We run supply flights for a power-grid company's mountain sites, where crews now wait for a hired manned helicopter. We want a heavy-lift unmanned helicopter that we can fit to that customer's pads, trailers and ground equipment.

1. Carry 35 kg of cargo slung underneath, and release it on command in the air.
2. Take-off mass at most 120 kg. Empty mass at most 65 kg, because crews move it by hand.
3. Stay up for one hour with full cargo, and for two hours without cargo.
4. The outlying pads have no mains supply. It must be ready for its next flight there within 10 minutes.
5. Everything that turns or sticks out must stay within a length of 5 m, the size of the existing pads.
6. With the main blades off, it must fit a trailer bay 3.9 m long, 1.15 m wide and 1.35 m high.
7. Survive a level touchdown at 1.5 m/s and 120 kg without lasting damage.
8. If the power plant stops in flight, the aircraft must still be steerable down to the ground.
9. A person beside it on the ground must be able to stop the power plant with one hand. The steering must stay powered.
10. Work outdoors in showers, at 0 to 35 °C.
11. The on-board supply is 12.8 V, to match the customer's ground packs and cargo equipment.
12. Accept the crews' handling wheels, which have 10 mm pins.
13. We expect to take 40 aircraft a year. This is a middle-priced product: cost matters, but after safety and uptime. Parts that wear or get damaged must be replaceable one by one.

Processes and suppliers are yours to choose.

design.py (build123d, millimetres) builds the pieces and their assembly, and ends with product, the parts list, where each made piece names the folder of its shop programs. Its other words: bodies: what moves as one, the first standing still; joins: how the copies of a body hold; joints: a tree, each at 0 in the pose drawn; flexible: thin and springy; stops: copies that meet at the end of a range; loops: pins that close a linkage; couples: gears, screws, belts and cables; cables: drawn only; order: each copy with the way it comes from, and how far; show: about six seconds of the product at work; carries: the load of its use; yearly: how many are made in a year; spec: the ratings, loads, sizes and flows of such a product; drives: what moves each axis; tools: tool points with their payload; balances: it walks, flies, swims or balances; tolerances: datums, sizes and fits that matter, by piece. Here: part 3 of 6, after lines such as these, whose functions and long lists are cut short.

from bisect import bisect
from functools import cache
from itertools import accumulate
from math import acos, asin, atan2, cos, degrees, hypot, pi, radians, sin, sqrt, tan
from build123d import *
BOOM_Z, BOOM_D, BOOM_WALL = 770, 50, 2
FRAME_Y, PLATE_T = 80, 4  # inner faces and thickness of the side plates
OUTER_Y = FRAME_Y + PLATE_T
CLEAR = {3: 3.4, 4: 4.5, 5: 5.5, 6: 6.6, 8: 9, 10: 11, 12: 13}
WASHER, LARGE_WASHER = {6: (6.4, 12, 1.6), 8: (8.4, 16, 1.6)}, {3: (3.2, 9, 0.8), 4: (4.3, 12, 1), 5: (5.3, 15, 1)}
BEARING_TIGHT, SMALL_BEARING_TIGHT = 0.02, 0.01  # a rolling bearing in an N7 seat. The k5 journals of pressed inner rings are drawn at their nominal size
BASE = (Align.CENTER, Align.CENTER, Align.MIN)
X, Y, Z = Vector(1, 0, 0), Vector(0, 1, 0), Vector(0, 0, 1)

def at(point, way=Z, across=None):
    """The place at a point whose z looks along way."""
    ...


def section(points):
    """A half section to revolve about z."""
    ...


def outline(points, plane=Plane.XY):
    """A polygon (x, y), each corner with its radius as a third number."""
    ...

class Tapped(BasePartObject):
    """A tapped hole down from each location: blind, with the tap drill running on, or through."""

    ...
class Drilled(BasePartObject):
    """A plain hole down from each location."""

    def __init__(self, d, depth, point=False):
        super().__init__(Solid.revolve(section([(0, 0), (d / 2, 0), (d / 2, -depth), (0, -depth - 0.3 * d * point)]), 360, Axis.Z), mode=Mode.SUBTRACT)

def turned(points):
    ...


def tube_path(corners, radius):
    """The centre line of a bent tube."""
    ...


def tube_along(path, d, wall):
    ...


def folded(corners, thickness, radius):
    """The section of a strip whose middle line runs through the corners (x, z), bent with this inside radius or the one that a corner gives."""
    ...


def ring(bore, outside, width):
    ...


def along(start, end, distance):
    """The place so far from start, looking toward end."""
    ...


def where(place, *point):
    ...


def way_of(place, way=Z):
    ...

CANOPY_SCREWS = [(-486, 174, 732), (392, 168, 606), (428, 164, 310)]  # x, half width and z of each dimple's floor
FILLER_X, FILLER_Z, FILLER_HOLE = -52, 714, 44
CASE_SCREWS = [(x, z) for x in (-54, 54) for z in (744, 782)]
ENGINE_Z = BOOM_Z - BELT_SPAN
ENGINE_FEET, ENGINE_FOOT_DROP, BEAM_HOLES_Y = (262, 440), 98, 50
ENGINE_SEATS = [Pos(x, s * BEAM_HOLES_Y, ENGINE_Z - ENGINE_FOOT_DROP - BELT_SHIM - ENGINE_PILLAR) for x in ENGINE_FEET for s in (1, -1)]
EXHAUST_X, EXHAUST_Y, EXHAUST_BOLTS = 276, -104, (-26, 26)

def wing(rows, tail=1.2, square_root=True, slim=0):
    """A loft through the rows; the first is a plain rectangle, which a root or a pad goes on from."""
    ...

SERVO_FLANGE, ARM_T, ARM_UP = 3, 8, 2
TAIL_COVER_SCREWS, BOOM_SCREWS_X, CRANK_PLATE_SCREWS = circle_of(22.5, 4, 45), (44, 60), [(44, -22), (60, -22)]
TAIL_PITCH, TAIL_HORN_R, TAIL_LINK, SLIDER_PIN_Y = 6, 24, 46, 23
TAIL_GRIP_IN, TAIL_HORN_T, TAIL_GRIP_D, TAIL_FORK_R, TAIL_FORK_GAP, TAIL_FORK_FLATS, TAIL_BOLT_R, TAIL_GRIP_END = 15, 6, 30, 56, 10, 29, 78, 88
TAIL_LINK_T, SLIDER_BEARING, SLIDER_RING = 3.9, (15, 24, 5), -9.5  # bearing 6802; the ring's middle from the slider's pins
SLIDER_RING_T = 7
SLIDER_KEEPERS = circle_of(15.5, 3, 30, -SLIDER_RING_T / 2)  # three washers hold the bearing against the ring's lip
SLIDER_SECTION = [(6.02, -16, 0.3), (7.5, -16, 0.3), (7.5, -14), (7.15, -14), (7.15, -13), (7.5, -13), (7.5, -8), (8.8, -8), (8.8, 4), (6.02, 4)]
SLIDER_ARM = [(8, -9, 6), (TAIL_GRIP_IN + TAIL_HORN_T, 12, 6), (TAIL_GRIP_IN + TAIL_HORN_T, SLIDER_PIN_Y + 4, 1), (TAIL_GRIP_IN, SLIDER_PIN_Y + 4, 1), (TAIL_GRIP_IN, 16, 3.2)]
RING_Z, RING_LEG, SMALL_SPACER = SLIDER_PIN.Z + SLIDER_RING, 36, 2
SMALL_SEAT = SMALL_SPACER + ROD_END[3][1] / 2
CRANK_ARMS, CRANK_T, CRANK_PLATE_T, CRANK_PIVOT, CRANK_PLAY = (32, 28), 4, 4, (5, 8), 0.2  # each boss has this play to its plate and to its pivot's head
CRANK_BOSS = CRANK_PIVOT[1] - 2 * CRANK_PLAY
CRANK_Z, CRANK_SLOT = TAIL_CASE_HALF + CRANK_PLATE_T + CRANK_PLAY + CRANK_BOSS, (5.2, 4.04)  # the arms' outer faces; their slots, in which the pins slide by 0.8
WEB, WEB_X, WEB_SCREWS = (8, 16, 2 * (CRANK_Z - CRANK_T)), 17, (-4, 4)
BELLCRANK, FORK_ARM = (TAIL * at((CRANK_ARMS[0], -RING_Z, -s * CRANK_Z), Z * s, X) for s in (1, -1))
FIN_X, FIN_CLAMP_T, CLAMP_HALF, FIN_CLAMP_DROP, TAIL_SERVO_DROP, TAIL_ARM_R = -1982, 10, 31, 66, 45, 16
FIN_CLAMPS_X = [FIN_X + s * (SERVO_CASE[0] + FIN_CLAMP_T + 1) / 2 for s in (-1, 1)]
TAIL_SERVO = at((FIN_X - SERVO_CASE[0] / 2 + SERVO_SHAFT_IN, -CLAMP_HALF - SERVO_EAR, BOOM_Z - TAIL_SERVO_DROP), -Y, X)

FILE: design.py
TAIL_ARM = TAIL_SERVO * Rot(0, 0, 90) * Pos(0, 0, ARM_UP)
PUSHROD_BALLS = [TAIL_ARM * Pos(TAIL_ARM_R, 0, ARM_T + SMALL_SEAT), BELLCRANK * at((0, CRANK_ARMS[1], -SMALL_SEAT), -Z)]
PUSHROD_ENDS = [PUSHROD_BALLS, PUSHROD_BALLS[::-1]]
PUSHROD_SPAN = (PUSHROD_BALLS[1].position - PUSHROD_BALLS[0].position).length
PUSHROD, PUSHROD_SLEEVE = round(PUSHROD_SPAN) - 26, round(PUSHROD_SPAN) - 56  # the sleeve keeps the rod from buckling
GUIDES_X, GUIDE_W, GUIDE_WALL, GUIDE_FORK = (-2215, -2105), 12, 3.5, (48, 62, 10)  # the fork runs from and to these radii, with this gap


def on_pushrod(x):
    a, b = (ball.position for ball in PUSHROD_BALLS)
    return a + (b - a) * ((x - a.X) / (b.X - a.X))


@cache
def make_pushrod_guide():
    """A ring on the boom, with a fork toward x."""
    root, tip, gap = GUIDE_FORK
    with BuildPart() as guide:
        with BuildSketch() as side:
            Circle(BOOM_D / 2 + GUIDE_WALL)
            RectangleRounded(tip, gap + 2 * GUIDE_WALL, 2, align=(Align.MIN, Align.CENTER))
            fillet([v for v in side.vertices() if 0 < v.X < BOOM_D / 2 + GUIDE_WALL], 8)
            Circle(BOOM_D / 2 + 0.15, mode=Mode.SUBTRACT)
            with Locations((tip, 0)):
                SlotOverall(2 * (tip - root), gap, mode=Mode.SUBTRACT)
        extrude(amount=GUIDE_W / 2, both=True)
    return guide.part


@cache
def make_slider():
    with BuildPart() as slider:
        extrude(outline([*SLIDER_ARM, *[(-x, -y, r) for x, y, r in SLIDER_ARM]]), amount=4, both=True)
        Hole(7)
        revolve(section(SLIDER_SECTION), Axis.Z)
        with Locations([at((s * TAIL_GRIP_IN, s * SLIDER_PIN_Y, 0), X * -s) for s in (1, -1)]):
            Tapped(3, TAIL_HORN_T, through=True)
    return slider.part


@cache
def make_tail_link():
    with BuildPart() as link:
        with BuildSketch():
            with Locations((TAIL_LINK / 2, 0)):
                SlotCenterToCenter(TAIL_LINK, 9)
            with Locations((0, 0), (TAIL_LINK, 0)):
                Circle(2.01, mode=Mode.SUBTRACT)
        extrude(amount=TAIL_LINK_T)
    return link.part


@cache
def make_slider_ring():
    with BuildPart() as piece:
        with BuildSketch(Plane.XY.offset(-SLIDER_RING_T / 2)) as side:
            Circle(15)
            Rectangle(8, 2 * RING_LEG)
            with Locations([(p.X, p.Y) for p in SLIDER_KEEPERS[:2]]):
                Circle(4)
            fillet([v for v in side.vertices() if abs(hypot(v.X, v.Y) - 15) < 0.01 and abs(v.Y) > 1], 4.2)
        extrude(amount=SLIDER_RING_T)
        with Locations(at((0, 0, -SLIDER_RING_T / 2), -Z)):
            Drilled(SLIDER_BEARING[1] - SMALL_BEARING_TIGHT, SLIDER_BEARING[2])
            Drilled(22, SLIDER_RING_T)
        with Locations([at(p, -Z) for p in SLIDER_KEEPERS]):
            Tapped(3, SLIDER_RING_T, through=True)
        with Locations([at((0, s * RING_LEG, 0), Y * s) for s in (1, -1)]):
            Tapped(3, 9)
    return piece.part


@cache
def make_bellcrank(driven=True):
    """The fork's lower arm, with the lever for the pushrod, or its upper arm without."""
    long, short = CRANK_ARMS
    tail, half = WEB_X + WEB[0] / 2, WEB[1] / 2
    lever = [(6, half, 4.2), (4, short + 4, 3.9), (-4, short + 4, 3.9), (-6, half, 4.2)] if driven else [(0, half)]
    with BuildPart() as crank:
        extrude(outline([(0, -half), (tail, -half, 2), (tail, half, 2), *lever, (-long - 6, 5, 4), (-long - 6, -5, 4)]), amount=CRANK_T)
        Cylinder(5, CRANK_BOSS, align=BASE)
        Hole(2.51)
        with BuildSketch():
            with Locations((-long - 0.4, 0)):
                SlotOverall(*CRANK_SLOT)
        extrude(amount=CRANK_T, mode=Mode.SUBTRACT)
        with Locations([(WEB_X, y) for y in WEB_SCREWS]):
            Hole(CLEAR[3] / 2)
        if driven:
            with Locations((0, short, CRANK_T)):
                Tapped(3, CRANK_T, through=True)
    return crank.part


@cache
def make_fork_web():
    with BuildPart() as web:
        Box(*WEB)
        with Locations([at((0, y, s * WEB[2] / 2), Z * s) for y in WEB_SCREWS for s in (1, -1)]):
            Tapped(3, 9)
    return web.part


@cache
def make_crank_plate():
    x = CRANK_ARMS[0]
    with BuildPart() as plate:
        extrude(outline([(67, -15, 5), (36, -15, 5), (x - 8, -RING_Z - 8, 6), (x + 7, -RING_Z - 8, 6), (x + 10, -38, 8), (67, -29, 5)]), amount=-CRANK_PLATE_T)
        with Locations(CRANK_PLATE_SCREWS):
            Drilled(CLEAR[4], CRANK_PLATE_T)
        with Locations((x, -RING_Z)):
            Tapped(4, CRANK_PLATE_T, through=True)
    return plate.part


# ---- Clamps on the boom: x to the left, y up, slit on the left
CLAMP_T, CLAMP_HOLES, SLIT, SLIT_SCREW_X = 16, 20, 4.4, 35
TAILPLANE_CLAMPS_X, COMPASS_X, ROOT_CLAMPS_X = (-1710, -1620), -690, (-205, -535)
ROOT_CLAMP_T, ROOT_CLAMP_SCREWS = 12, (-16, 14)


def on_boom(x):
    return at((x, 0, BOOM_Z), X, Y)


def slit_and_bore(thickness, lug, thread):
    """Cuts a clamp's bore, its slit, and the holes for the screw across it."""
    with BuildPart() as cuts:
        Cylinder(BOOM_D / 2, thickness)
        Box(45, SLIT, thickness, align=(Align.MIN, Align.CENTER, Align.CENTER))
        for s, d in ((1, CLEAR[thread]), (-1, thread)):
            with Locations(at((SLIT_SCREW_X, 0, 0), Y * s)):
                Cylinder(d / 2, lug, align=BASE)
    return cuts.part


def boom_clamp(thickness, drop, thread):
    half = CLAMP_HALF
    with BuildPart() as clamp:
        extrude(outline([(-half, -drop, 5), (half - 4, -drop, 3), (half - 4, -12, 2.2), (42, -12, 2), (42, 10, 2), (half - 4, 10, 2.2), (half - 4, half, 3), (-half, half, 5)]), amount=thickness / 2, both=True)
        add(slit_and_bore(thickness, 12, thread), mode=Mode.SUBTRACT)
        with Locations([at((s * CLAMP_HOLES, y, 0), Y * y) for s in (1, -1) for y in (half, -drop)]):
            Tapped(thread, 10.2)
    return clamp.part


@cache
def make_boom_clamp():
    return boom_clamp(CLAMP_T, CLAMP_HALF, 5)


@cache
def make_fin_clamp():
    with BuildPart() as clamp:
        add(boom_clamp(FIN_CLAMP_T, FIN_CLAMP_DROP, 4))
        with Locations([at((-CLAMP_HALF, y - TAIL_SERVO_DROP, 0), -X) for y in (-8, 8)]):
            Tapped(4, 6.5)
        extrude(outline([(-13, -59, 5), (13, -59, 5), (13, -33, 5), (-13, -33, 5)]), amount=FIN_CLAMP_T, both=True, mode=Mode.SUBTRACT)
    return clamp.part


@cache
def make_root_clamp():
    """It spans the frame; the slit is on top."""
    with BuildPart() as clamp:
        side = [(FRAME_Y, -24, 1), (FRAME_Y, 22, 1), (58, 22, 3), (50, 10, 5), (36, 10, 5), (26, 24, 8), (10, 28, 2.2), (10, 42, 2)]
        extrude(outline([(18, -33, 10), (34, -18, 8), (56, -14, 5), (60, -24, 3), *side, *[(-x, y, r) for x, y, r in [(18, -33, 10), (34, -18, 8), (56, -14, 5), (60, -24, 3), *side][::-1]]]), amount=ROOT_CLAMP_T / 2, both=True)
        add(Rot(0, 0, 90) * slit_and_bore(ROOT_CLAMP_T, 10, 6), mode=Mode.SUBTRACT)
        with Locations([at((s * FRAME_Y, y, 0), X * s) for s in (1, -1) for y in ROOT_CLAMP_SCREWS]):
            Tapped(6, 14)
    return clamp.part


FIN_FOOT_T, FIN_WALL, FIN_RIB_X = 8, 1.6, -45  # the fins are hollow, with one rib
UPPER_FIN_ROWS = [(FIN_FOOT_T, 96, -82, 15), (178, -30, -141, 9), (187, -40, -144, 7)]
LOWER_FIN_ROWS = [(FIN_FOOT_T, 85, -79, 15), (279, -15, -110, 9), (287, -22, -109, 7)]
FIN_SCREWS = [(x - FIN_X, s * CLAMP_HOLES) for x in FIN_CLAMPS_X for s in (1, -1)]
TAILPLANE_X, TAILPLANE_POST, TAILPLANE_T = sum(TAILPLANE_CLAMPS_X) / 2, 10, 14
TAILPLANE_ROWS = [(28, 74, -76, TAILPLANE_T), (52, 63, -78, 13), (208, -12, -94, 9), (220, -26, -95, 6)]
TAILPLANE_SCREWS = [(x - TAILPLANE_X, s * CLAMP_HOLES) for x in TAILPLANE_CLAMPS_X for s in (1, -1)]
TAILPLANE_Z = BOOM_Z + CLAMP_HALF + TAILPLANE_POST + LARGE_WASHER[5][2] + TAILPLANE_T / 2


def fin(rows):
    """It stands along z on its foot; x is forward."""
    _, lead, trail, _ = rows[0]
    with BuildPart() as piece:
        extrude(outline([(lead + 3, -7, 5), (lead + 3, 7, 5), (46, 27, 10), (-46, 27, 10), (trail - 2, 4, 3), (trail - 2, -4, 3), (-46, -27, 10), (46, -27, 10)]), amount=FIN_FOOT_T)
        add(at((0, 0, 0), Y, Z) * wing(rows, square_root=False))
        inside = [(span, front - 4, rear + 0.14 * (front - rear), thickness - 2 * FIN_WALL) for span, front, rear, thickness in [(-1, *rows[0][1:]), *rows[:2]]]
        with BuildPart(mode=Mode.SUBTRACT):
            add(at((0, 0, 0), Y, Z) * wing(inside, square_root=False))
            with Locations((FIN_RIB_X, 0)):
                Box(FIN_WALL, 20, 2 * rows[-1][0], mode=Mode.SUBTRACT)
        with Locations(FIN_SCREWS):
            Hole(CLEAR[4] / 2, FIN_FOOT_T)
    return piece.part


@cache
def make_upper_fin():
    return fin(UPPER_FIN_ROWS)


@cache
def make_lower_fin():
    return fin(LOWER_FIN_ROWS)


@cache
def make_tailplane():
    """The span lies along x, the leading edge toward y."""
    root, lead, trail, _ = TAILPLANE_ROWS[0]
    with BuildPart() as piece:
        add(wing(TAILPLANE_ROWS))
        mirror(about=Plane.YZ)
        with Locations((0, (lead + trail) / 2)):
            Box(2 * root, lead - trail, TAILPLANE_T)
        with Locations([(y, x) for x, y in TAILPLANE_SCREWS]):
            Hole(CLEAR[5] / 2)
    return piece.part


# ---- Landing gear: a frame of chrome-molybdenum tube, TIG-welded
# The arches are the springs: each leg gives 36 under 2.3 kN before it yields at 1,280 MPa. Together they take 165 J, a level touchdown at 2 m/s with 80 kg
SKID_Y, SKID_D, SKID_WALL, SKID_BEND = 485, 32, 1, 100
SKID_Z = SKID_D / 2
SKID_CORNERS = [(-560, 0, 84), (-450, 0, SKID_Z), (450, 0, SKID_Z), (613, 0, 90)]
ARCH_X, ARCH_Z, ARCH_D, ARCH_WALL, ARCH_BEND, LEG_LEAN = 350, 294, 30, 1.2, 140, 26.5
RAIL_Z, RAIL_D, RAIL_WALL = 126, 20, 0.8
LUG_X, LUG_PLATE = -173, 3
GEAR_HRC, TAB_T, TAB_HOLE, TONGUE_T = 44, 3, 31, 8  # the hole lies so far from the arch's centre


def leg_y(z):
    return SKID_Y - (z - SKID_Z) * tan(radians(LEG_LEAN))


ARCH_CORNERS = [(0, -SKID_Y, SKID_Z), (0, -leg_y(ARCH_Z), ARCH_Z), (0, leg_y(ARCH_Z), ARCH_Z), (0, SKID_Y, SKID_Z)]
ARCH_CUT = 8  # each leg is cut so far short of the skid's centre, then coped
ARCH_ENDS = [along(Vector(a), Vector(b), ARCH_CUT).position for a, b in (ARCH_CORNERS[:2], ARCH_CORNERS[:1:-1])]
RAIL_HALF = ARCH_X - 11


@cache
def make_skid():
    return tube_along(tube_path(SKID_CORNERS, SKID_BEND), SKID_D, SKID_WALL)


@cache
def make_arch():
    with BuildPart() as arch:
        add(tube_along(tube_path([ARCH_ENDS[0], *ARCH_CORNERS[1:3], ARCH_ENDS[1]], ARCH_BEND), ARCH_D, ARCH_WALL))
        with Locations([at(end, X) for end in ARCH_CORNERS[::3]]):
            Cylinder(SKID_D / 2, 2 * ARCH_D, mode=Mode.SUBTRACT)
    return arch.part


@cache
def make_side_rail():
    with BuildPart() as rail:
        with BuildSketch(Plane.YZ):
            Circle(RAIL_D / 2)
            Circle(RAIL_D / 2 - RAIL_WALL, mode=Mode.SUBTRACT)
        extrude(amount=RAIL_HALF, both=True)
        with Locations((ARCH_X, 0), (-ARCH_X, 0)):
            Cylinder(ARCH_D / 2, 2 * RAIL_D, mode=Mode.SUBTRACT)
    return rail.part


@cache
def make_wheel_lug():
    with BuildPart() as lug:
        extrude(outline([(-56, 0), (54, 0), (31, 37, 6), (8, 37, 6), (0, 29, 5), (-26, 27, 6)]), amount=LUG_PLATE / 2, both=True)
        with Locations((18, 21)):  # takes the handling wheel's 10 mm pin, with 0.5 of play
            Hole(5.25)
    return lug.part


@cache
def make_tab():
    """x runs outward from the arch's centre."""
    with BuildPart() as tab:
        extrude(outline([(ARCH_D / 2, -13), (TAB_HOLE + 10, -9, 8), (TAB_HOLE + 10, 9, 8), (ARCH_D / 2, 13)]), amount=TAB_T / 2, both=True)
        with Locations((TAB_HOLE, 0)):
            Hole(CLEAR[6] / 2)
    return tab.part


@cache
def make_tube_plug():
    """Its thin ribs are larger than the tube's bore, and fold back as it is knocked in."""
    rib, stem = SKID_D / 2 - SKID_WALL + 0.4, SKID_D / 2 - SKID_WALL - 1.2
    ribs = [corner for z in (-12, -9, -6, -3) for corner in ((stem, z), (rib, z + 0.4), (rib, z + 0.9), (stem, z + 0.9))]
    return turned([(0, 0), (stem - 1.6, 0), (stem - 1.6, -13), (stem, -13), *ribs, (stem, 0), (SKID_D / 2, 0), (SKID_D / 2, 4, 2), (0, 4)])


# ---- Boom struts and frame braces: tubes with bonded ends
STRUT_D, STRUT_WALL, STRUT_NECK = 20, 1.5, 24  # from the bolt to the tube
STRUT_OFF = (TAB_T + TONGUE_T) / 2
STRUT_FOOT_Y, STRUT_TOP_Y, BRACE_FOOT_Y, BRACE_TOP_Y = 205, 12, 190, 100
SHOE_T, SHOE_BEND_X, SHOE_HOLE = 4, -1692, 20
SHOE_Z = BOOM_Z - CLAMP_HALF - SHOE_T
REAR_ARCH = Vector(-ARCH_X, 0, ARCH_Z)
SHOE_REACH = Vector(SHOE_BEND_X, 0, SHOE_Z) - REAR_ARCH
STRUT_SLOPE = degrees(atan2(SHOE_REACH.Z, -SHOE_REACH.X) - asin((STRUT_OFF + TONGUE_T / 2) / SHOE_REACH.length))
STRUT_RUN = sqrt(SHOE_REACH.length**2 - (STRUT_OFF + TONGUE_T / 2) ** 2) - SHOE_HOLE
BRACE_SLOPE, BRACE_RUN = 56, 320
STRUT_PLANE = Pos(REAR_ARCH) * Rot(0, 0, 180) * Rot(0, -STRUT_SLOPE, 0)
BRACE_PLANE = Pos(REAR_ARCH) * Rot(0, -BRACE_SLOPE, 0)
STRUTS = [(where(STRUT_PLANE, TAB_HOLE, s * STRUT_FOOT_Y, STRUT_OFF), where(STRUT_PLANE, STRUT_RUN, s * STRUT_TOP_Y, STRUT_OFF), way_of(STRUT_PLANE)) for s in (1, -1)]
BRACES = [(where(BRACE_PLANE, TAB_HOLE, s * BRACE_FOOT_Y, STRUT_OFF), where(BRACE_PLANE, BRACE_RUN, s * BRACE_TOP_Y, STRUT_OFF), way_of(BRACE_PLANE)) for s in (-1, 1)]
STRUT_L, BRACE_L = ((b - a).length - 2 * STRUT_NECK for a, b, _ in (STRUTS[0], BRACES[0]))
STRUT_SPIGOT, STRUT_END_BORE = 30, 12

STRUT_END_SECTION = [(0, -9), (STRUT_D / 2, -9, 4), (STRUT_D / 2, STRUT_NECK), (STRUT_D / 2 - STRUT_WALL - 0.05, STRUT_NECK), (STRUT_D / 2 - STRUT_WALL - 0.05, STRUT_NECK + STRUT_SPIGOT, 1), (0, STRUT_NECK + STRUT_SPIGOT)]
BRACE_LUG_T, BRACE_LUG_SCREWS = 14, (-9, 9)
BRACE_LUG = BRACE_PLANE * Pos(BRACE_RUN, 0, TAB_T / 2 - BRACE_LUG_T / 2)


@cache
def make_strut_end():
    with BuildPart() as end:
        revolve(section(STRUT_END_SECTION), Axis.Z)
        with Locations([at((s * TONGUE_T / 2, 0, 0), X * s) for s in (1, -1)]):
            Box(36, 36, 10, align=BASE, mode=Mode.SUBTRACT)
        with Locations(at((TONGUE_T / 2, 0, 0), X)):
            Drilled(CLEAR[6], TONGUE_T)
        with Locations((0, 0, STRUT_NECK + STRUT_SPIGOT)):
            Drilled(STRUT_END_BORE, STRUT_SPIGOT, point=True)
    return end.part


@cache
def make_strut_shoe():
    """Its origin is on the bend, on the underside."""
    slope, start = radians(STRUT_SLOPE), TAILPLANE_CLAMPS_X[0] - SHOE_BEND_X
    corner = SHOE_T / 2 * tan(slope / 2)
    with BuildPart() as shoe:
        extrude(folded([(start - 10, SHOE_T / 2), (corner, SHOE_T / 2), (corner + 32 * cos(slope), SHOE_T / 2 - 32 * sin(slope))], SHOE_T, SHOE_T), amount=28, both=True)
        with Locations([(start, s * CLAMP_HOLES, SHOE_T) for s in (1, -1)]):
            Drilled(CLEAR[5], SHOE_T)
        with Locations([Rot(0, STRUT_SLOPE, 0) * Pos(SHOE_HOLE, s * STRUT_TOP_Y, SHOE_T) for s in (1, -1)]):
            Drilled(CLEAR[6], SHOE_T)
    return shoe.part


@cache
def make_brace_lug():
    """It stands along y on the side plate."""
    with BuildPart() as lug:
        extrude(outline([(-16, 0), (16, 0), (16, 13, 2), (8, BRACE_TOP_Y - OUTER_Y + 9, 5), (-8, BRACE_TOP_Y - OUTER_Y + 9, 5), (-16, 13, 2)]), amount=BRACE_LUG_T / 2, both=True)
        with Locations((0, BRACE_TOP_Y - OUTER_Y, BRACE_LUG_T / 2)):
            Tapped(6, BRACE_LUG_T, through=True)
        with Locations([at((x, 0, 0), -Y) for x in BRACE_LUG_SCREWS]):
            Tapped(5, 10)
    return lug.part


# ---- Saddles that hold the frame on the arches
SADDLE_W, SADDLE_SCREWS, SADDLE_UP, SADDLE_GAP, CAP_DROP = 16, 23, 32, 1, 12


@cache
def make_saddle():
    """x is forward, y up, the arch's centre the origin."""
    with BuildPart() as saddle:
        extrude(outline([(-30, SADDLE_GAP / 2), (30, SADDLE_GAP / 2), (30, 24, 3), (20, SADDLE_UP + 8, 6), (-20, SADDLE_UP + 8, 6), (-30, 24, 3)]), amount=SADDLE_W / 2, both=True)
        Hole(ARCH_D / 2)
        with Locations([at((s * SADDLE_SCREWS, SADDLE_GAP / 2, 0), -Y) for s in (1, -1)]):
            Tapped(6, 15)
        with Locations([(s * 11, SADDLE_UP, SADDLE_W / 2) for s in (1, -1)]):
            Tapped(6, SADDLE_W, through=True)
    return saddle.part


@cache
def make_saddle_cap():
    with BuildPart() as cap:
        side = [(30, -SADDLE_GAP / 2), (30, -CAP_DROP, 1), (16, -CAP_DROP, 3.2), (11, -21, 10)]
        extrude(outline([*side, *[(-p[0], *p[1:]) for p in side[::-1]]]), amount=SADDLE_W / 2, both=True)
        Hole(ARCH_D / 2)
        with Locations([at((s * SADDLE_SCREWS, -CAP_DROP, 0), -Y) for s in (1, -1)]):
            Drilled(CLEAR[6], CAP_DROP)
    return cap.part


SADDLES = [at((sx * ARCH_X, sy * (FRAME_Y - SADDLE_W / 2), ARCH_Z), -Y, X) for sx in (1, -1) for sy in (1, -1)]

# ---- Radiator, tanks, trays and what stands on them. Beams, trays, battery, board, boxes
RADIATOR = Pos(441, 0, 742) * Rot(0, 29.8, 0)  # on its upper face; x runs down the nose
# The coolant takes 11 kW in a loaded hover and 14 kW at rated torque. Two 90 W fans blow 0.21 m3/s out through the nose radiator: at an effectiveness of 0.7, 164 W/K.
# Two 40 W fans blow 0.09 m3/s out through the side radiator: at 0.6, 62 W/K. The coolant so stands 49 K above the air in the hover and 62 K at full power: 97 C on a day of 35.
# All fans draw from the open belly, so that no warm air stays under the canopy, where the engine breathes
RADIATOR_L, RADIATOR_W, RADIATOR_T, RADIATOR_TABS, RADIATOR_TAB_DROP = 243, 126, 70, (-32, 264), 22
FAN_T, RADIATOR_BANDS = 38, [(25, 60), (190, 215)]
SIDE_RADIATOR = Pos(190, OUTER_Y, 455)  # on the left plate, in the canopy's side arch
SIDE_CORE, SIDE_FAN, SIDE_GAP, SIDE_BUSH = (100, 40, 190), 92, 4, 7
SIDE_EARS = [(-30, -125), (30, -125), (-35, 157)]
SIDE_STUBS = [at((SIDE_CORE[0] / 2, SIDE_GAP + FAN_T + SIDE_CORE[1] / 2 + s * 12, SIDE_CORE[2] / 2 + 12), X) for s in (-1, 1)]
HOSE_D, HOSE_STUBS = 22, [at((RADIATOR_L, s * 26, -9), X, Z) for s in (1, -1)]
BEAM_W, BEAM_T, BEAM_SCREWS = 28, 16, (-8, 8)
HOOK_BEAM_Z = 392
BEAMS = [*(Pos(x, 0, ENGINE_SEATS[0].position.Z - BEAM_T / 2) for x in ENGINE_FEET), *(RADIATOR * Pos(x, 0, -RADIATOR_TAB_DROP - 20 - BEAM_T / 2) for x in RADIATOR_TABS), Pos(0, 0, HOOK_BEAM_Z)]
SPACERS = [(138, 660), (-140, 640)]
TANK_X, TANK_Y, TANK_R, TANK_WAIST, TANK_BOTTOM, TANK_H, TANK_WALL = -28, 145, 76, 74, 347, 343, 3
TANK_NECK, TANK_SIDE_PORT = (FILLER_X - TANK_X, 0), 34
TANK_PORT, NECK_PORT, GROMMET_LIP = (14, 10), (31, 25), 2  # hole in the tank and bore of its grommet
BALANCE_Z, BALANCE_BORE, BALANCE_BEND, BALANCE_BARB = 468, 16, 30, 30  # balance pipes let the one filler fill all three tanks at 12 litres a minute
PAD, PAD_GAP = (60, 16, 5), 4  # each strap squeezes rubber pads, which take up the tolerance of what it holds
BALANCE_PORT = at((0, TANK_Y - OUTER_Y - PAD_GAP, BALANCE_Z - TANK_BOTTOM), Y, -X)
SIDE_TANKS = [Pos(TANK_X, -TANK_Y, TANK_BOTTOM), Pos(TANK_X, TANK_Y, TANK_BOTTOM) * Rot(0, 0, 180)]
STRAP_T, STRAP_W, STRAP_EAR, STRAP_HOLE, SIDE_STRAPS_Z = 1.5, 16, 22, 14, (424, 600)
REAR_TANK, REAR_TANK_X, REAR_TANK_ROUND = (190, 216, 188), -328, 16
# Two straps lie in waists that run all round the rear tank, and so hold it sideways. Four sponge pads under its stiff waists, squeezed by a third, press it into them with 450 N, and take up the moulding's 2 mm
REAR_STRAPS_Y, REAR_WAIST, REAR_GAP, TANK_PAD, TANK_PADS_X = (66, -66), 4, 6, (60, 16, 15), (45, -45)
BATTERY, BATTERY_X, POLES, POLE_H = (112, 118, 130), 612, [(-35, s * 50) for s in (1, -1)], 8
FUSE_BAR, FUSE_REACH, FUSE_H = (60, 20, 3), 20, 22  # the plus pole carries a bar with a fuse on each end
TRAY_T, TRAY_FLANGE, TRAY_SCREW_DROP = 2, 24, 14
TANK_TRAY, AVIONICS_TRAY, BATTERY_TRAY = (REAR_TANK_X, 518, 238, 85), (-15, 540, 230, 85), (BATTERY_X, 342, 164, 60)  # x, top, length, screws from the middle
BOARD_AT, BOARD_SIZE, BOARD_HOLES, BOARD_LIFT = (-62, 0), (100, 110), [(sx * 45, sy * 50) for sx in (1, -1) for sy in (1, -1)], 8
BOARD_PLUGS = {  # the middle of each socket on the board
    "battery": (40, 30), "front servo": (20, -46), "left servo": (0, -46), "right servo": (-20, -46), "tail servo": (-42, -30), "engine": (-42, 26), "stop": (-22, 46),
    "controller": (42, -26), "backup": (44, -3), "radio": (18, 46), "altimeter": (-2, 46), "hook": (-42, -2),
}
# Bought boxes: size, the two screws' distance from the middle along x
RADIO, ECU, FUSE_BLOCK = ((70, 50, 24), 42), ((110, 100, 84), 66), ((50, 36, 24), 32)
CONTROLLER_AT, RADIO_AT, ECU_AT, FUSE_BLOCK_AT, BOX_EAR = (52, -36), (52, 36), (-22, 0), (100, 320), 3.5
# The flight controller floats on four gel mounts at 22 Hz, which pass a tenth of the engine's 111 Hz
CONTROLLER, CONTROLLER_FLANGE, CONTROLLER_HOLES, GEL_MOUNT = (70, 45, 32), 2, [(sx * 42, sy * 15) for sx in (1, -1) for sy in (1, -1)], (10, 12, 3, 8)
TANK_OUTLET, CANISTER_EAR = (60, -34), 2.5
FILTER_AT, AERIALS_AT, STOP_AT, MASTER_AT = (-362, TANK_TRAY[1] - TRAY_SCREW_DROP), [(-421, 447), (-250, 330)], (104, 470), (108, 395)


def strap_hole(width):
    return width / 2 + STRAP_HOLE


def strap_line(width, height, radius):
    """Over something of this width and height that stands on z = 0."""
    x, z, foot = (width + STRAP_T) / 2, height + STRAP_T / 2, STRAP_T / 2
    return [(-width / 2 - STRAP_EAR, foot), (-x, foot, 3), (-x, z, radius), (x, z, radius), (x, foot, 3), (width / 2 + STRAP_EAR, foot)]


@cache
def make_strap(width, height, radius):
    with BuildPart() as piece:
        extrude(folded(strap_line(width, height, radius), STRAP_T, STRAP_T), amount=STRAP_W / 2, both=True)
        with Locations([(s * strap_hole(width), 0, STRAP_T) for s in (1, -1)]):
            Drilled(CLEAR[5], STRAP_T)
    return piece.part


SIDE_STRAP, BATTERY_STRAP = (2 * TANK_WAIST, TANK_Y - OUTER_Y + TANK_WAIST, TANK_WAIST), (BATTERY[0], BATTERY[2] + PAD_GAP, 3)
REAR_STRAP = (REAR_TANK[0] - 2 * REAR_WAIST, REAR_GAP + REAR_TANK[2] - REAR_WAIST, REAR_TANK_ROUND - REAR_WAIST)
REAR_STRAP_HOLES = [(s * strap_hole(REAR_STRAP[0]), y) for y in REAR_STRAPS_Y for s in (1, -1)]


def tray(length, flange_holes, holes, taps=()):
    """A channel whose top is z = 0; holes: (x, y, diameter)."""
    y, z = FRAME_Y - TRAY_T / 2, -TRAY_T / 2
    with BuildPart() as piece:
        extrude(Rot(0, 0, 90) * folded([(-y, -TRAY_FLANGE), (-y, z), (y, z), (y, -TRAY_FLANGE)], TRAY_T, TRAY_T), amount=length / 2, both=True)
        with Locations([at((x, s * FRAME_Y, -TRAY_SCREW_DROP), Y * s) for x in flange_holes for s in (1, -1)]):
            Drilled(CLEAR[5], TRAY_T)
        for x, y, d in holes:
            with Locations((x, y)):
                Drilled(d, TRAY_T)
        for place in taps:
            with Locations(place):
                Tapped(3, TRAY_T, through=True)
    return piece.part


def box_screws(box, place):
    return [(place[0] + s * box[1], place[1]) for s in (1, -1)]


TRAYS = [Pos(x, 0, z) for x, z, *_ in (TANK_TRAY, AVIONICS_TRAY, BATTERY_TRAY)]
REAR_TANK_AT = TRAYS[0] * Pos(0, 0, REAR_GAP)
BOX_SCREWS, ECU_STUDS, BOARD_SCREWS = box_screws(RADIO, RADIO_AT), box_screws(ECU, ECU_AT), [(BOARD_AT[0] + x, BOARD_AT[1] + y) for x, y in BOARD_HOLES]
GEL_MOUNTS, FUSE_BLOCK_SCREWS = [(CONTROLLER_AT[0] + x, CONTROLLER_AT[1] + y) for x, y in CONTROLLER_HOLES], box_screws(FUSE_BLOCK, FUSE_BLOCK_AT)
STRAP_FEET = [*(TRAYS[0] * Pos(*hole) for hole in REAR_STRAP_HOLES), *(TRAYS[2] * Pos(s * strap_hole(BATTERY[0]), 0) for s in (1, -1))]


@cache
def make_tank_tray():
    length, screws = TANK_TRAY[2:]
    return tray(length, (screws, -screws, FILTER_AT[0] - REAR_TANK_X), [*((*hole, CLEAR[5]) for hole in REAR_STRAP_HOLES), *((x, y, 4) for x, y in ECU_STUDS), (*TANK_OUTLET, 48), (ECU_AT[0], ECU_AT[1], 90)])


@cache
def make_avionics_tray():
    length, screws = AVIONICS_TRAY[2:]
    return tray(length, (screws, -screws), [*((x, y, CLEAR[4]) for x, y in BOX_SCREWS), *((x, y, CLEAR[3]) for x, y in GEL_MOUNTS), (*BOARD_AT, 90), (*CONTROLLER_AT, 56), (*RADIO_AT, 56)], BOARD_SCREWS)


@cache
def make_battery_tray():
    length, screws = BATTERY_TRAY[2:]
    return tray(length, (screws, -screws), [*((s * strap_hole(BATTERY[0]), 0, CLEAR[5]) for s in (1, -1)), *((0, y, 44) for y in (-27, 27))])


@cache
def make_cross_beam():
    with BuildPart() as beam:
        Box(BEAM_W, 2 * FRAME_Y, BEAM_T)
        with Locations([(0, s * BEAM_HOLES_Y) for s in (1, -1)]):
            Hole(CLEAR[8] / 2)
        Hole(CLEAR[6] / 2)
        with BuildSketch():
            with Locations([(0, s * 24) for s in (1, -1)]):
                SlotOverall(30, 14, rotation=90)
        extrude(amount=BEAM_T, both=True, mode=Mode.SUBTRACT)
        with Locations([at((x, s * FRAME_Y, 0), Y * s) for x in BEAM_SCREWS for s in (1, -1)]):
            Tapped(6, 14)
    return beam.part


def spacer_section(length, d):
    return [(0, 0), (d / 2, 0, 0.5), (d / 2, length, 0.5), (0, length)]


@cache
def make_spacer(length, d):
    with BuildPart() as spacer:
        revolve(section(spacer_section(length, d)), Axis.Z)
        with Locations(at((0, 0, length)), at((0, 0, 0), -Z)):
            Tapped(6, 14)
    return spacer.part


@cache
def side_tank_body(wall=0):
    """Its flat lies on two pads on the side plate."""
    with BuildPart() as body:
        with BuildSketch(Plane.XY.offset(wall)) as plan:
            Circle(TANK_R - wall)
            with Locations((0, TANK_Y - OUTER_Y - PAD_GAP - wall)):
                Rectangle(200, 40, align=(Align.CENTER, Align.MIN), mode=Mode.SUBTRACT)
            fillet(plan.vertices().group_by(Axis.Y)[-1], 20 - wall)
        extrude(amount=TANK_H - 2 * wall)
        fillet(body.edges().group_by(Axis.Z)[0] + body.edges().group_by(Axis.Z)[-1], 14 - wall)
        floor, half = TANK_WAIST - wall, STRAP_W / 2 + 0.3 + 0.4 * wall
        for z in SIDE_STRAPS_Z:  # a waist for each strap
            revolve(Pos(0, 0, z - TANK_BOTTOM) * section([(floor, -half), (floor + 5, -half - 5), (floor + 5, half + 5), (floor, half)]), Axis.Z, mode=Mode.SUBTRACT)
    return body.part


@cache
def make_side_tank():
    with BuildPart() as tank:
        add(side_tank_body())
        add(side_tank_body(TANK_WALL), mode=Mode.SUBTRACT)
        with Locations(Pos(*TANK_NECK, TANK_H), BALANCE_PORT):
            Drilled(NECK_PORT[0], 6)
        with Locations(at((0, 0, 0), -Z), at((TANK_R, 0, TANK_SIDE_PORT), X)):
            Drilled(TANK_PORT[0], 6)
    return tank.part


@cache
def make_pad(size):
    with BuildPart() as pad:
        Box(*size, align=BASE)
    return pad.part


def rear_waist(wall):
    """What a strap's waist takes from the rear tank, about the tank's middle."""
    long, _, high = (size - 2 * (REAR_WAIST + wall) for size in REAR_TANK)
    half = STRAP_W / 2 + 0.3 + 0.4 * wall
    with BuildPart() as waist:
        Box(long + 20, 2 * (half + REAR_WAIST), high + 20)
        for y, out in ((-half - REAR_WAIST, REAR_WAIST), (-half, 0), (half, 0), (half + REAR_WAIST, REAR_WAIST)):
            with BuildSketch(Plane.XZ.offset(y)):
                RectangleRounded(long + 2 * out, high + 2 * out, REAR_TANK_ROUND - REAR_WAIST - wall + out)
        loft(ruled=True, mode=Mode.SUBTRACT)
    return waist.part


@cache
def rear_tank_body(wall=0):
    with BuildPart() as body:
        with Locations((0, 0, wall)):
            Box(*(size - 2 * wall for size in REAR_TANK), align=BASE)
        fillet(body.edges(), REAR_TANK_ROUND - wall)
        with Locations([(0, y, REAR_TANK[2] / 2) for y in REAR_STRAPS_Y]):
            add(rear_waist(wall), mode=Mode.SUBTRACT)
    return body.part


REAR_TANK_VENT = (50, 34)


@cache
def make_rear_tank():
    with BuildPart() as tank:
        add(rear_tank_body())
        add(rear_tank_body(TANK_WALL), mode=Mode.SUBTRACT)
        with Locations(at((*TANK_OUTLET, 0), -Z), Pos(*REAR_TANK_VENT, REAR_TANK[2])):
            Drilled(NECK_PORT[0], 6)
    return tank.part


TANK_PORTS = [tank * port for tank in SIDE_TANKS for port in (at((0, 0, 0), -Z), at((TANK_R, 0, TANK_SIDE_PORT), X))]
BALANCE_PORTS = [*(tank * BALANCE_PORT for tank in SIDE_TANKS), REAR_TANK_AT * at((*TANK_OUTLET, 0), -Z, X)]
TANK_NECKS = [*(tank * Pos(*TANK_NECK, TANK_H) for tank in SIDE_TANKS), REAR_TANK_AT * Pos(*REAR_TANK_VENT, REAR_TANK[2])]


@cache
def make_grommet(hole, bore):
    """Its bead snaps behind the tank's wall."""
    r, inside = hole / 2, -TANK_WALL - GROMMET_LIP
    return turned([(bore / 2, inside), (r - 0.5, inside), (r + 0.7, -TANK_WALL), (r, -TANK_WALL), (r, 0), (r + 2.5, 0), (r + 2.5, GROMMET_LIP), (bore / 2, GROMMET_LIP)])


def stem(hole, bore):
    """The half section of a stem that squeezes its grommet by a fifth, and hooks behind it."""
    r, inside = bore / 2 + (hole - bore) / 10, -TANK_WALL - GROMMET_LIP
    return [(bore / 2 - 0.5, inside - 3), (r + 0.5, inside), (r, inside), (r, GROMMET_LIP)]


@cache
def make_tank_fitting():
    return turned([(2, -8), *stem(*TANK_PORT), (9, GROMMET_LIP), (9, 9, 1), (3.5, 9), (3.5, 22, 0.8), (2, 22)])


@cache
def make_balance_fitting(straight, sideways):
    """A push-in fitting with a barb along z, one along x, or both."""
    r, end = BALANCE_BORE / 2, BALANCE_BEND + (BALANCE_BARB if straight else 11)
    with BuildPart() as fitting:
        revolve(section([(0, -8), *stem(*NECK_PORT), (17, GROMMET_LIP), (17, 8, 1), (r + 2, 8), (r + 2, end, 1), (0, end)]), Axis.Z)
        if sideways:
            with Locations(at((0, 0, BALANCE_BEND), X)):
                Cylinder(r + 1.5, BALANCE_BARB, align=BASE)
                Cylinder(r - 0.1, BALANCE_BARB, align=BASE, mode=Mode.SUBTRACT)
        with Locations(at((0, 0, -8), -Z)):
            Drilled(BALANCE_BORE, end + (8 if straight else 6))
    return fitting.part


@cache
def make_level_sender():
    """It reads the head of fuel over it."""
    return turned([(0, -8), *stem(*TANK_PORT), (9, GROMMET_LIP), (9, 22, 2), (0, 22)])


FILLER_RISE, FILLER_REACH = FILLER_Z - TANK_BOTTOM - TANK_H, 92


@cache
def make_filler_neck():
    with BuildPart() as neck:
        revolve(section([(0, -8), *stem(*NECK_PORT), (20, GROMMET_LIP), (20, FILLER_RISE + 20, 5), (0, FILLER_RISE + 20)]), Axis.Z)
        with BuildSketch(Plane.XZ):
            with Locations((0, FILLER_RISE)):
                Circle(19)
        extrude(amount=FILLER_REACH)
        with Locations(at((0, -FILLER_REACH, FILLER_RISE), -Y)):
            Drilled(30, FILLER_REACH + 10)
        with Locations(at((0, 0, -8), -Z)):
            Drilled(20, FILLER_RISE + 8)
    return neck.part


@cache
def make_filler_cap():
    with BuildPart() as cap:
        revolve(section([(19, -7), (25, -7, 1), (25, 7, 3), (0, 7), (0, 0), (19, 0)]), Axis.Z)
        with PolarLocations(26, 12):
            Cylinder(2.5, 14, mode=Mode.SUBTRACT)
    return cap.part


@cache
def make_tank_vent():
    return turned([(3, -8), *stem(*NECK_PORT), (17, GROMMET_LIP), (17, 10, 3), (4.5, 10), (4.5, 22, 0.8), (3, 22)])


@cache
def make_radiator():
    with BuildPart() as radiator:
        with Locations((RADIATOR_L / 2, 0, -RADIATOR_T / 2)):
            Box(RADIATOR_L, RADIATOR_W, RADIATOR_T)
        with BuildSketch():  # the rows of fins between its tubes
            with Locations((RADIATOR_L / 2, 0)):
                with GridLocations(1, 9, 1, 13):
                    Rectangle(RADIATOR_L - 44, 6)
        extrude(amount=-2, mode=Mode.SUBTRACT)
        for x in (8, RADIATOR_L - 8):  # end tanks
            with BuildSketch(Plane.XZ):
                with Locations((x, 1 - RADIATOR_T / 2)):
                    RectangleRounded(24, RADIATOR_T + 2, 6)
            extrude(amount=RADIATOR_W / 2 + 0.5, both=True)
        for x, reach in zip(RADIATOR_TABS, (34, -20)):  # mounting tabs
            with BuildSketch(Plane.XY.offset(-RADIATOR_TAB_DROP)):
                with Locations([(x + reach / 2, s * BEAM_HOLES_Y) for s in (1, -1)]):
                    SlotCenterToCenter(abs(reach), 24)
                with Locations([(x, s * BEAM_HOLES_Y) for s in (1, -1)]):
                    Circle(CLEAR[8] / 2, mode=Mode.SUBTRACT)
            extrude(amount=8)
        with Locations(HOSE_STUBS):  # stubs, with the ends of the hoses on them
            Cylinder(HOSE_D / 2, 30, align=BASE)
        for start, end in RADIATOR_BANDS:  # brackets that hold the fans to the core
            with Locations([(start, s * (RADIATOR_W / 2 - 4), -RADIATOR_T - 8) for s in (1, -1)]):
                Box(end - start, 11, RADIATOR_T + 10, align=(Align.MIN, Align.CENTER, Align.MIN))
        with BuildSketch(Plane.XY.offset(-RADIATOR_T)):  # two fans, which blow up through the core
            with Locations([(RADIATOR_L / 2 + s * 60.5, 0) for s in (1, -1)]):
                RectangleRounded(120, 120, 6)
                Circle(57, mode=Mode.SUBTRACT)
                Circle(24)
                Rectangle(116, 8)
        extrude(amount=-FAN_T)
        with Locations((-14, 0, -6)):  # header with its filler cap
            Box(30, 70, 12)
            Cylinder(13, 13, align=BASE)
    return radiator.part


@cache
def make_side_radiator():
    """The coolant goes down one half of the core and up the other; y stands off the plate."""
    wide, deep, high = SIDE_CORE
    middle = SIDE_GAP + FAN_T + deep / 2
    with BuildPart() as radiator:
        with Locations((0, middle, 0)):
            Box(*SIDE_CORE)
        with BuildSketch(Plane.XZ.offset(-middle - deep / 2)):  # the rows of fins between its tubes
            with GridLocations(9, 1, 10, 1):
                Rectangle(6, high - 6)
        extrude(amount=2, mode=Mode.SUBTRACT)
        with BuildSketch(Plane.YZ):  # end tanks
            for s, tank in ((1, 24), (-1, 14)):
                with Locations((middle, s * (high + tank) / 2)):
                    RectangleRounded(deep + 4, tank, 4)
        extrude(amount=wide / 2, both=True)
        with Locations(SIDE_STUBS):
            Cylinder(8, 25, align=BASE)
        with BuildSketch(Plane.XZ.offset(-SIDE_GAP)):  # fans
            with Locations([(0, s * (SIDE_FAN + 2) / 2) for s in (1, -1)]):
                RectangleRounded(SIDE_FAN, SIDE_FAN, 3)
                Circle(SIDE_FAN / 2 - 2, mode=Mode.SUBTRACT)
                Circle(20)
                Rectangle(SIDE_FAN - 2, 6)
        extrude(amount=-FAN_T)
        with BuildSketch(Plane.XZ.offset(-SIDE_GAP)):  # ears
            for x, z in SIDE_EARS:
                with Locations((x, z)):
                    Circle(9)
                    Rectangle(18, abs(z) - SIDE_FAN + 2, align=(Align.CENTER, Align.MAX if z > 0 else Align.MIN))
        extrude(amount=-2)
        with Locations([at((x, 0, z), Y) for x, z in SIDE_EARS]):  # a rubber bush round a steel sleeve in each
            Cylinder(7, SIDE_BUSH, align=BASE)
            Cylinder(CLEAR[5] / 2, SIDE_BUSH, align=BASE, mode=Mode.SUBTRACT)
    return radiator.part


@cache
def make_hose_clip():
    with BuildPart() as clip:
        add(ring(HOSE_D, HOSE_D + 1.6, 9))
        with Locations(at((HOSE_D / 2 + 4, 0, 4.5), Y)):  # the worm's housing
            Cylinder(3.8, 16)
    return clip.part


@cache
def make_box(size, screws):
    """A bought electronics box with an ear at each end."""
    with BuildPart() as box:
        Box(*size, align=BASE)
        fillet(box.edges().filter_by(Axis.Z), 4)
        with BuildSketch():
            RectangleRounded(2 * screws + 12, 20, 3)
            with Locations((screws, 0), (-screws, 0)):
                Circle(CLEAR[4] / 2, mode=Mode.SUBTRACT)
        extrude(amount=BOX_EAR)
    return box.part


@cache
def make_controller():
    with BuildPart() as box:
        Box(*CONTROLLER, align=BASE)
        fillet(box.edges().filter_by(Axis.Z), 4)
        with BuildSketch():
            RectangleRounded(2 * CONTROLLER_HOLES[0][0] + 12, 2 * CONTROLLER_HOLES[0][1] + 12, 3)
            with Locations(CONTROLLER_HOLES):
                Circle(CLEAR[3] / 2, mode=Mode.SUBTRACT)
        extrude(amount=CONTROLLER_FLANGE)
    return box.part


@cache
def make_battery():
    with BuildPart() as battery:
        Box(*BATTERY, align=BASE)
        fillet(battery.edges().filter_by(Axis.Y).group_by(Axis.Z)[-1], 3)
        with Locations([(*pole, BATTERY[2]) for pole in POLES]):
            Cylinder(7, POLE_H, align=BASE)
        with Locations((*POLES[0], BATTERY[2] + POLE_H)):
            Drilled(6, 12)
    return battery.part


@cache
def make_terminal_fuses():
    with BuildPart() as fuses:
        Box(*FUSE_BAR, align=BASE)
        Hole(CLEAR[6] / 2)
        with Locations([(s * FUSE_REACH, 0, FUSE_BAR[2]) for s in (1, -1)]):
            Box(18, 18, 11, align=BASE)
            Cylinder(6, FUSE_H - FUSE_BAR[2], align=BASE)  # stud and nut, under a cap
    return fuses.part


@cache
def make_board():
    with BuildPart() as board:
        with BuildSketch():
            RectangleRounded(*BOARD_SIZE, 3)
            with Locations(BOARD_HOLES):
                Circle(1.6, mode=Mode.SUBTRACT)
        extrude(amount=1.6)
    return board.part


@cache
def make_canister():
    """A fuel filter or pump that hangs by an ear; z stands off the plate, y is up."""
    with BuildPart() as canister:
        with BuildSketch():
            with Locations((0, -12)):
                SlotCenterToCenter(24, 14, rotation=90)
            Circle(CLEAR[5] / 2, mode=Mode.SUBTRACT)
        extrude(amount=CANISTER_EAR)
        with Locations(at((0, -15, 15.5), -Y)):
            Cylinder(15, 54, align=BASE)
            with Locations((-7, 0, 54), (7, 0, 54)):
                Cylinder(3.5, 14, align=BASE)
    return canister.part


@cache
def make_aerial():
    with BuildPart() as aerial:
        revolve(section([(0, -9), (3, -9, 0.5), (3, 0), (6, 0), (6, 37, 1), (0, 37)]), Axis.Z)
        with Locations(at((0, 0, 32), -Y)):
            Cylinder(3, 35, align=BASE)
            Cylinder(2, 95, align=BASE)
    return aerial.part


@cache
def make_compass():
    with BuildPart() as compass:
        with Locations((-4, 0, 0)):
            Box(88, 28, 44, align=BASE)
        fillet(compass.edges().filter_by(Axis.Z), 3)
        with BuildSketch():
            RectangleRounded(CLAMP_T, 54, 3)
            with Locations((0, CLAMP_HOLES), (0, -CLAMP_HOLES)):
                Circle(CLEAR[5] / 2, mode=Mode.SUBTRACT)
        extrude(amount=3)
    return compass.part


@cache
def make_altimeter():
    """It hangs by its stem from z = 0."""
    with BuildPart() as altimeter:
        with Locations((16, 0, -120)):
            Box(70, 84, 52, align=BASE)
        fillet(altimeter.edges().filter_by(Axis.Z), 5)
        Cylinder(9, 70, align=(Align.CENTER, Align.CENTER, Align.MAX))
        Drilled(6, 16)
    return altimeter.part


HOOK_POINT = (0, 0, 306)


@cache
def make_hook():
    with BuildPart() as hook:
        with Locations((0, 0, -14)):
            Box(BEAM_W, 2 * BEAM_HOLES_Y + 24, 14, align=BASE)
        extrude(outline([(-45, -10), (-45, -58, 8), (-26, -88, 10), (34, -88, 6), (34, -78, 2), (-12, -78, 6), (-12, -56, 6), (45, -56, 6), (45, -10)], Plane.XZ), amount=14, both=True)
        with Locations((30, 0, -79)):  # keeper
            Box(4, 12, 24, align=BASE)
        with Locations([(0, s * BEAM_HOLES_Y) for s in (1, -1)]):
            Drilled(8, 14)
    return hook.part


@cache
def make_stop_button():
    return turned([(0, -40), (10, -40), (10, -14), (11, -14), (11, 0), (15, 0), (15, 10), (9, 10), (9, 16), (20, 16), (20, 28, 5), (0, 28)])


@cache
def make_master_switch():
    with BuildPart() as switch:
        revolve(section([(0, -40), (10.5, -40), (10.5, -14), (11, -14), (11, 0), (15, 0), (15, 8, 1), (0, 8)]), Axis.Z)
        with BuildSketch(Plane.XY.offset(8)):
            SlotOverall(24, 8)
        extrude(amount=14)
    return switch.part


TIED_LEADS = [(0, STRUT_D / 2 + 2.6, 3), (4, STRUT_D / 2 + 1, 2)]  # x, y and room of the tail servo's lead and of the satellite aerial's


@cache
def make_cable_tie():
    with BuildPart() as tie:
        with BuildSketch():
            Circle(STRUT_D / 2 + 1.2)
            for wall, mode in ((1.2, Mode.ADD), (0, Mode.SUBTRACT)):
                for x, y, r in TIED_LEADS:
                    with Locations((x, y)):
                        Circle(r + wall, mode=mode)
            with Locations((2, STRUT_D / 2 + 0.6)):
                Circle(1.5, mode=Mode.SUBTRACT)
            with Locations((0, -STRUT_D / 2 - 2)):
                Rectangle(6, 5)
            Circle(STRUT_D / 2, mode=Mode.SUBTRACT)
        extrude(amount=4.8)
    return tie.part


SILENCER_Z, SILENCER_D, SILENCER_Y, SILENCER_WALL = 261, 80, (-215, OUTER_Y + 20), 0.8
# The gas crosses two baffles of 1,230 mm2 to the far end of the can, and comes back through the tailpipe: 0.15 bar of back pressure at full power
BAFFLES, BAFFLE_HOLES, TAILPIPE_MOUTH, TAILPIPE_DROP, DISC_T = (85, 165), [(21.5, 0, 29), (4, 26.5, 19), (4, -26.5, 19)], 190, 16, 1.5
# The can hangs on both side plates by wire cushions. A bellows under the header takes up the growth of both, 2 along it and 3 across, and keeps the engine's shaking off the welds
CUSHION_AT, HANGER_EAR, GASKET_T, JACKET_T, LAGGING_T = (306, 332), 20, 1, 6, 3
CUSHION_EAR, HANGER_Z = (CUSHION_AT[1] - SILENCER_Z, CUSHION_AT[0] - EXHAUST_X), -SILENCER_Y[1] - SILENCER_Y[0] - DISC_T
FLANGE_Y = EXHAUST_Y - GASKET_T
HEADER_D, HEADER_WALL, HEADER_Y, HEADER_BEND, FLANGE_T, TAILPIPE_D, TAILPIPE_WALL, TAILPIPE_BEND = 35, 1.5, -176, 55, 5, 40, 1.2, 100
BELLOWS_Z, BELLOWS_D, BELLOWS_FOLDS, BELLOWS_SOCKET = (SILENCER_Z + 30, 392), 46, (316, 8, 8), 10  # its ends; the first fold, their pitch and their number
HEADER_CORNERS = [(0, FLANGE_Y - 1, ENGINE_Z), (0, HEADER_Y, ENGINE_Z), (0, HEADER_Y, BELLOWS_Z[1] - BELLOWS_SOCKET)]
TAILPIPE_CORNERS = [(x, SILENCER_Y[0] + y, SILENCER_Z - TAILPIPE_DROP - drop) for x, y, drop in ((0, TAILPIPE_MOUTH, 0), (0, -50, 0), (20, -96, 44))]  # it ends just behind the front arch
SILENCER = at((EXHAUST_X, SILENCER_Y[0], SILENCER_Z), Y, Z)


def can(outside, wall, hole):
    with BuildPart() as tube:
        add(ring(outside - 2 * wall, outside, SILENCER_Y[1] - SILENCER_Y[0]))
        with Locations(at((outside / 2, 0, HEADER_Y - SILENCER_Y[0]), X)):
            Drilled(hole, 16)
    return tube.part


@cache
def make_silencer():
    return can(SILENCER_D, SILENCER_WALL, HEADER_D)


@cache
def make_silencer_jacket():
    """It is slit to fit round the bellows and the hanger, and keeps the can's heat from the side plates and the leads over it."""
    with BuildPart() as jacket:
        add(can(SILENCER_D + 2 * JACKET_T, JACKET_T, HEADER_D))
        with Locations((0, 0, HANGER_Z)):
            add(make_hanger(), mode=Mode.SUBTRACT)
    return jacket.part


def cushion_ear():
    """The ear that reaches from the can's axis to a cushion."""
    with BuildSketch() as ear:
        SlotCenterPoint((CUSHION_EAR[0] / 2, CUSHION_EAR[1] / 2), CUSHION_EAR, HANGER_EAR)
        with Locations(CUSHION_EAR):
            Circle(CLEAR[6] / 2, mode=Mode.SUBTRACT)
    return ear.sketch


@cache
def make_hanger():
    with BuildPart() as hanger:
        with BuildSketch():
            add(cushion_ear())
            Circle(SILENCER_D / 2, mode=Mode.SUBTRACT)
        extrude(amount=DISC_T)
    return hanger.part


@cache
def make_bellows():
    """Its lower end stands in the can, its socket takes the header; a liner keeps the gas out of the folds."""
    (low, high), (first, pitch, count), r = BELLOWS_Z, BELLOWS_FOLDS, HEADER_D / 2
    folds = [corner for z in range(first, first + count * pitch, pitch) for corner in ((r, z), (BELLOWS_D / 2, z, 1.2), (BELLOWS_D / 2, z + pitch / 2, 1.2), (r, z + pitch / 2))]
    seat = high - BELLOWS_SOCKET
    return turned([(r - HEADER_WALL, low), (r, low), *folds, (r, seat - 3), (r + HEADER_WALL, seat - 1), (r + HEADER_WALL, high), (r + 0.05, high), (r + 0.05, seat), (r - HEADER_WALL, seat)])


@cache
def make_silencer_end(outlet):
    with BuildPart() as end:
        with BuildSketch():
            Circle(SILENCER_D / 2)
            if outlet:
                with Locations((-TAILPIPE_DROP, 0)):
                    Circle(TAILPIPE_D / 2 + 0.1, mode=Mode.SUBTRACT)
            else:
                add(cushion_ear())
        extrude(amount=DISC_T)
    return end.part


@cache
def make_baffle():
    with BuildPart() as baffle:
        with BuildSketch():
            Circle(SILENCER_D / 2 - SILENCER_WALL - 0.2)
            for x, y, d in [(-TAILPIPE_DROP, 0, TAILPIPE_D + 0.2), *BAFFLE_HOLES]:
                with Locations((x, y)):
                    Circle(d / 2, mode=Mode.SUBTRACT)
        extrude(amount=DISC_T)
    return baffle.part


@cache
def make_cushion():
    with BuildPart() as cushion:
        Cylinder(12.5, SILENCER_Y[1] - OUTER_Y, align=BASE)
        with Locations(at((0, 0, 0), -Z), Pos(0, 0, SILENCER_Y[1] - OUTER_Y)):
            Drilled(6, 8)
    return cushion.part


@cache
def make_header():
    return tube_along(tube_path(HEADER_CORNERS, HEADER_BEND), HEADER_D, HEADER_WALL)


@cache
def make_lagging():
    """It keeps the header's heat from the canopy."""
    return tube_along(tube_path([(0, FLANGE_Y - 14, ENGINE_Z), HEADER_CORNERS[1], (0, HEADER_Y, BELLOWS_Z[1] + 2)], HEADER_BEND), HEADER_D + 2 * LAGGING_T, LAGGING_T)


@cache
def make_tailpipe():
    return tube_along(tube_path(TAILPIPE_CORNERS, TAILPIPE_BEND), TAILPIPE_D, TAILPIPE_WALL)


@cache
def make_exhaust_flange(thickness=FLANGE_T):
    with BuildPart() as flange:
        with BuildSketch():
            SlotOverall(72, 44)
            Circle(HEADER_D / 2 + 0.1, mode=Mode.SUBTRACT)
            with Locations([(x, 0) for x in EXHAUST_BOLTS]):
                Circle(CLEAR[6] / 2, mode=Mode.SUBTRACT)
        extrude(amount=thickness)
    return flange.part


# ---- Side plates: (x, z) as on the aircraft
PLATE_OUTLINE = [(-432, 312, 6), (-305, 312, 20), (-275, 292, 20), (190, 292, 20), (222, 312, 20), (400, 312, 10), (414, 298, 8), (442, 298, 8), (456, 312, 10), (700, 312, 12), (700, 500, 30), (668, 566, 12), (372, 736, 40), (215, 795, 40), (-560, 795, 8), (-560, 718, 12), (-212, 718, 10),
                 (-212, 515, 4), (-432, 515, 4)]
PLATE_WINDOWS = [
    [(-410, 352, 10), (-165, 352, 14), (-165, 492, 14), (-410, 492, 10)],
    [(135, 352, 14), (535, 352, 14), (535, 590, 30), (480, 588, 14), (135, 588, 14)],
    [(555, 352, 12), (678, 352, 12), (678, 495, 20), (648, 540, 10), (555, 594, 10)],
    [(175, 622, 12), (490, 622, 5), (350, 704, 20), (205, 762, 30), (175, 762, 12)],
    [(-505, 742, 8), (-228, 742, 8), (-228, 775, 8), (-505, 775, 8)],
    [(-125, 622, 14), (-35, 622, 14), (-35, 716, 14), (-125, 716, 14)],
    [(-15, 622, 14), (120, 622, 14), (120, 716, 14), (-15, 716, 14)],
    [(-105, 444, 12), (48, 444, 12), (48, 510, 12), (-105, 510, 12)],
    [(-105, 544, 10), (48, 544, 10), (48, 584, 10), (-105, 584, 10)],
    [(-143, 326, 16), (-30, 326, 16), (-30, 406, 16), (-143, 406, 16)],
    [(28, 334, 14), (86, 334, 14), (86, 406, 14), (28, 406, 14)],
    [(-178, 739, 17), (-84, 739, 17), (-84, 774, 17), (-178, 774, 17)],
    [(84, 739, 17), (155, 739, 17), (155, 774, 17), (84, 774, 17)],
]
PLATE_PORTS = [(*MASTER_AT, 22.3), (104, 552, 34), (-180, 670, 36), (-176, 608, 36), (0, 760, 40), (*STOP_AT, 22.3)]
FRAME_M6 = [*((where(beam, x, 0, 0).X, where(beam, x, 0, 0).Z) for beam in BEAMS for x in BEAM_SCREWS), *((x, BOOM_Z + z) for x in ROOT_CLAMPS_X for z in ROOT_CLAMP_SCREWS), *SPACERS,
            *((sx * ARCH_X + s * 11, ARCH_Z + SADDLE_UP) for sx in (1, -1) for s in (1, -1))]
FRAME_M5 = [(x + s * screws, z - TRAY_SCREW_DROP) for x, z, _, screws in (TANK_TRAY, AVIONICS_TRAY, BATTERY_TRAY) for s in (1, -1)]
BRACE_LUG_HOLES = [(where(BRACE_LUG, x, 0, 0).X, where(BRACE_LUG, x, 0, 0).Z) for x in BRACE_LUG_SCREWS]
SIDE_RADIATOR_HOLES = [(where(SIDE_RADIATOR, x, 0, z).X, where(SIDE_RADIATOR, x, 0, z).Z) for x, z in SIDE_EARS]
SIDE_STRAP_HOLES = [(TANK_X + s * strap_hole(2 * TANK_WAIST), z) for z in SIDE_STRAPS_Z for s in (1, -1)]


@cache
def make_side_plate():
    with BuildPart() as plate:
        with BuildSketch():
            add(outline(PLATE_OUTLINE))
            add([outline(window) for window in PLATE_WINDOWS], mode=Mode.SUBTRACT)
            for holes, d in ((CASE_SCREWS, CLEAR[8]), (FRAME_M6 + AERIALS_AT + [CUSHION_AT] + [(x, z) for x, _, z in CANOPY_SCREWS], CLEAR[6]), (FRAME_M5 + BRACE_LUG_HOLES + SIDE_STRAP_HOLES + SIDE_RADIATOR_HOLES + [FILTER_AT], CLEAR[5]),
                             (FUSE_BLOCK_SCREWS, CLEAR[4]), *(([(x, z)], d) for x, z, d in PLATE_PORTS)):
                with Locations(holes):
                    Circle(d / 2, mode=Mode.SUBTRACT)
        extrude(amount=PLATE_T)
    return plate.part


def both_sides(holes, y=OUTER_Y, out=1):
    """Screws from outside, or their nuts inside: all on the left, then all on the right."""
    return [at((x, s * y, z), Y * s * out) for s in (1, -1) for x, z in holes]


TIES = [at(along(*STRUTS[0][:2], s).position, STRUTS[0][1] - STRUTS[0][0], STRUTS[0][2].cross(STRUTS[0][1] - STRUTS[0][0])) for s in (70, 300, 560, 820, 1150)]

# ---- Where each copy stands
AT = {
    "Canopy right": [Pos()],
    "Canopy left": [Pos()],
    "Canopy post": [at((x, s * OUTER_Y, z), Y * s) for x, y, z in CANOPY_SCREWS[1:2] for s in (1, -1)],
    "Low canopy post": [at((x, s * OUTER_Y, z), Y * s) for x, y, z in CANOPY_SCREWS[2:] for s in (1, -1)],
    "Rear canopy post": [at((x, s * OUTER_Y, z), Y * s) for x, y, z in CANOPY_SCREWS[:1] for s in (1, -1)],
    "Post screw": [at((x, s * FRAME_Y, z), Y * -s) for x, y, z in CANOPY_SCREWS for s in (1, -1)],
    "Canopy washer": [at((x, s * y, z), Y * s) for x, y, z in CANOPY_SCREWS for s in (1, -1)],
    "Canopy screw": [at((x, s * (y + WASHER[6][2]), z), Y * s) for x, y, z in CANOPY_SCREWS for s in (1, -1)],
    "Spine joiner": [Pos()],
    "Brow joiner": [Pos()],
    "Nose joiner": [Pos()],
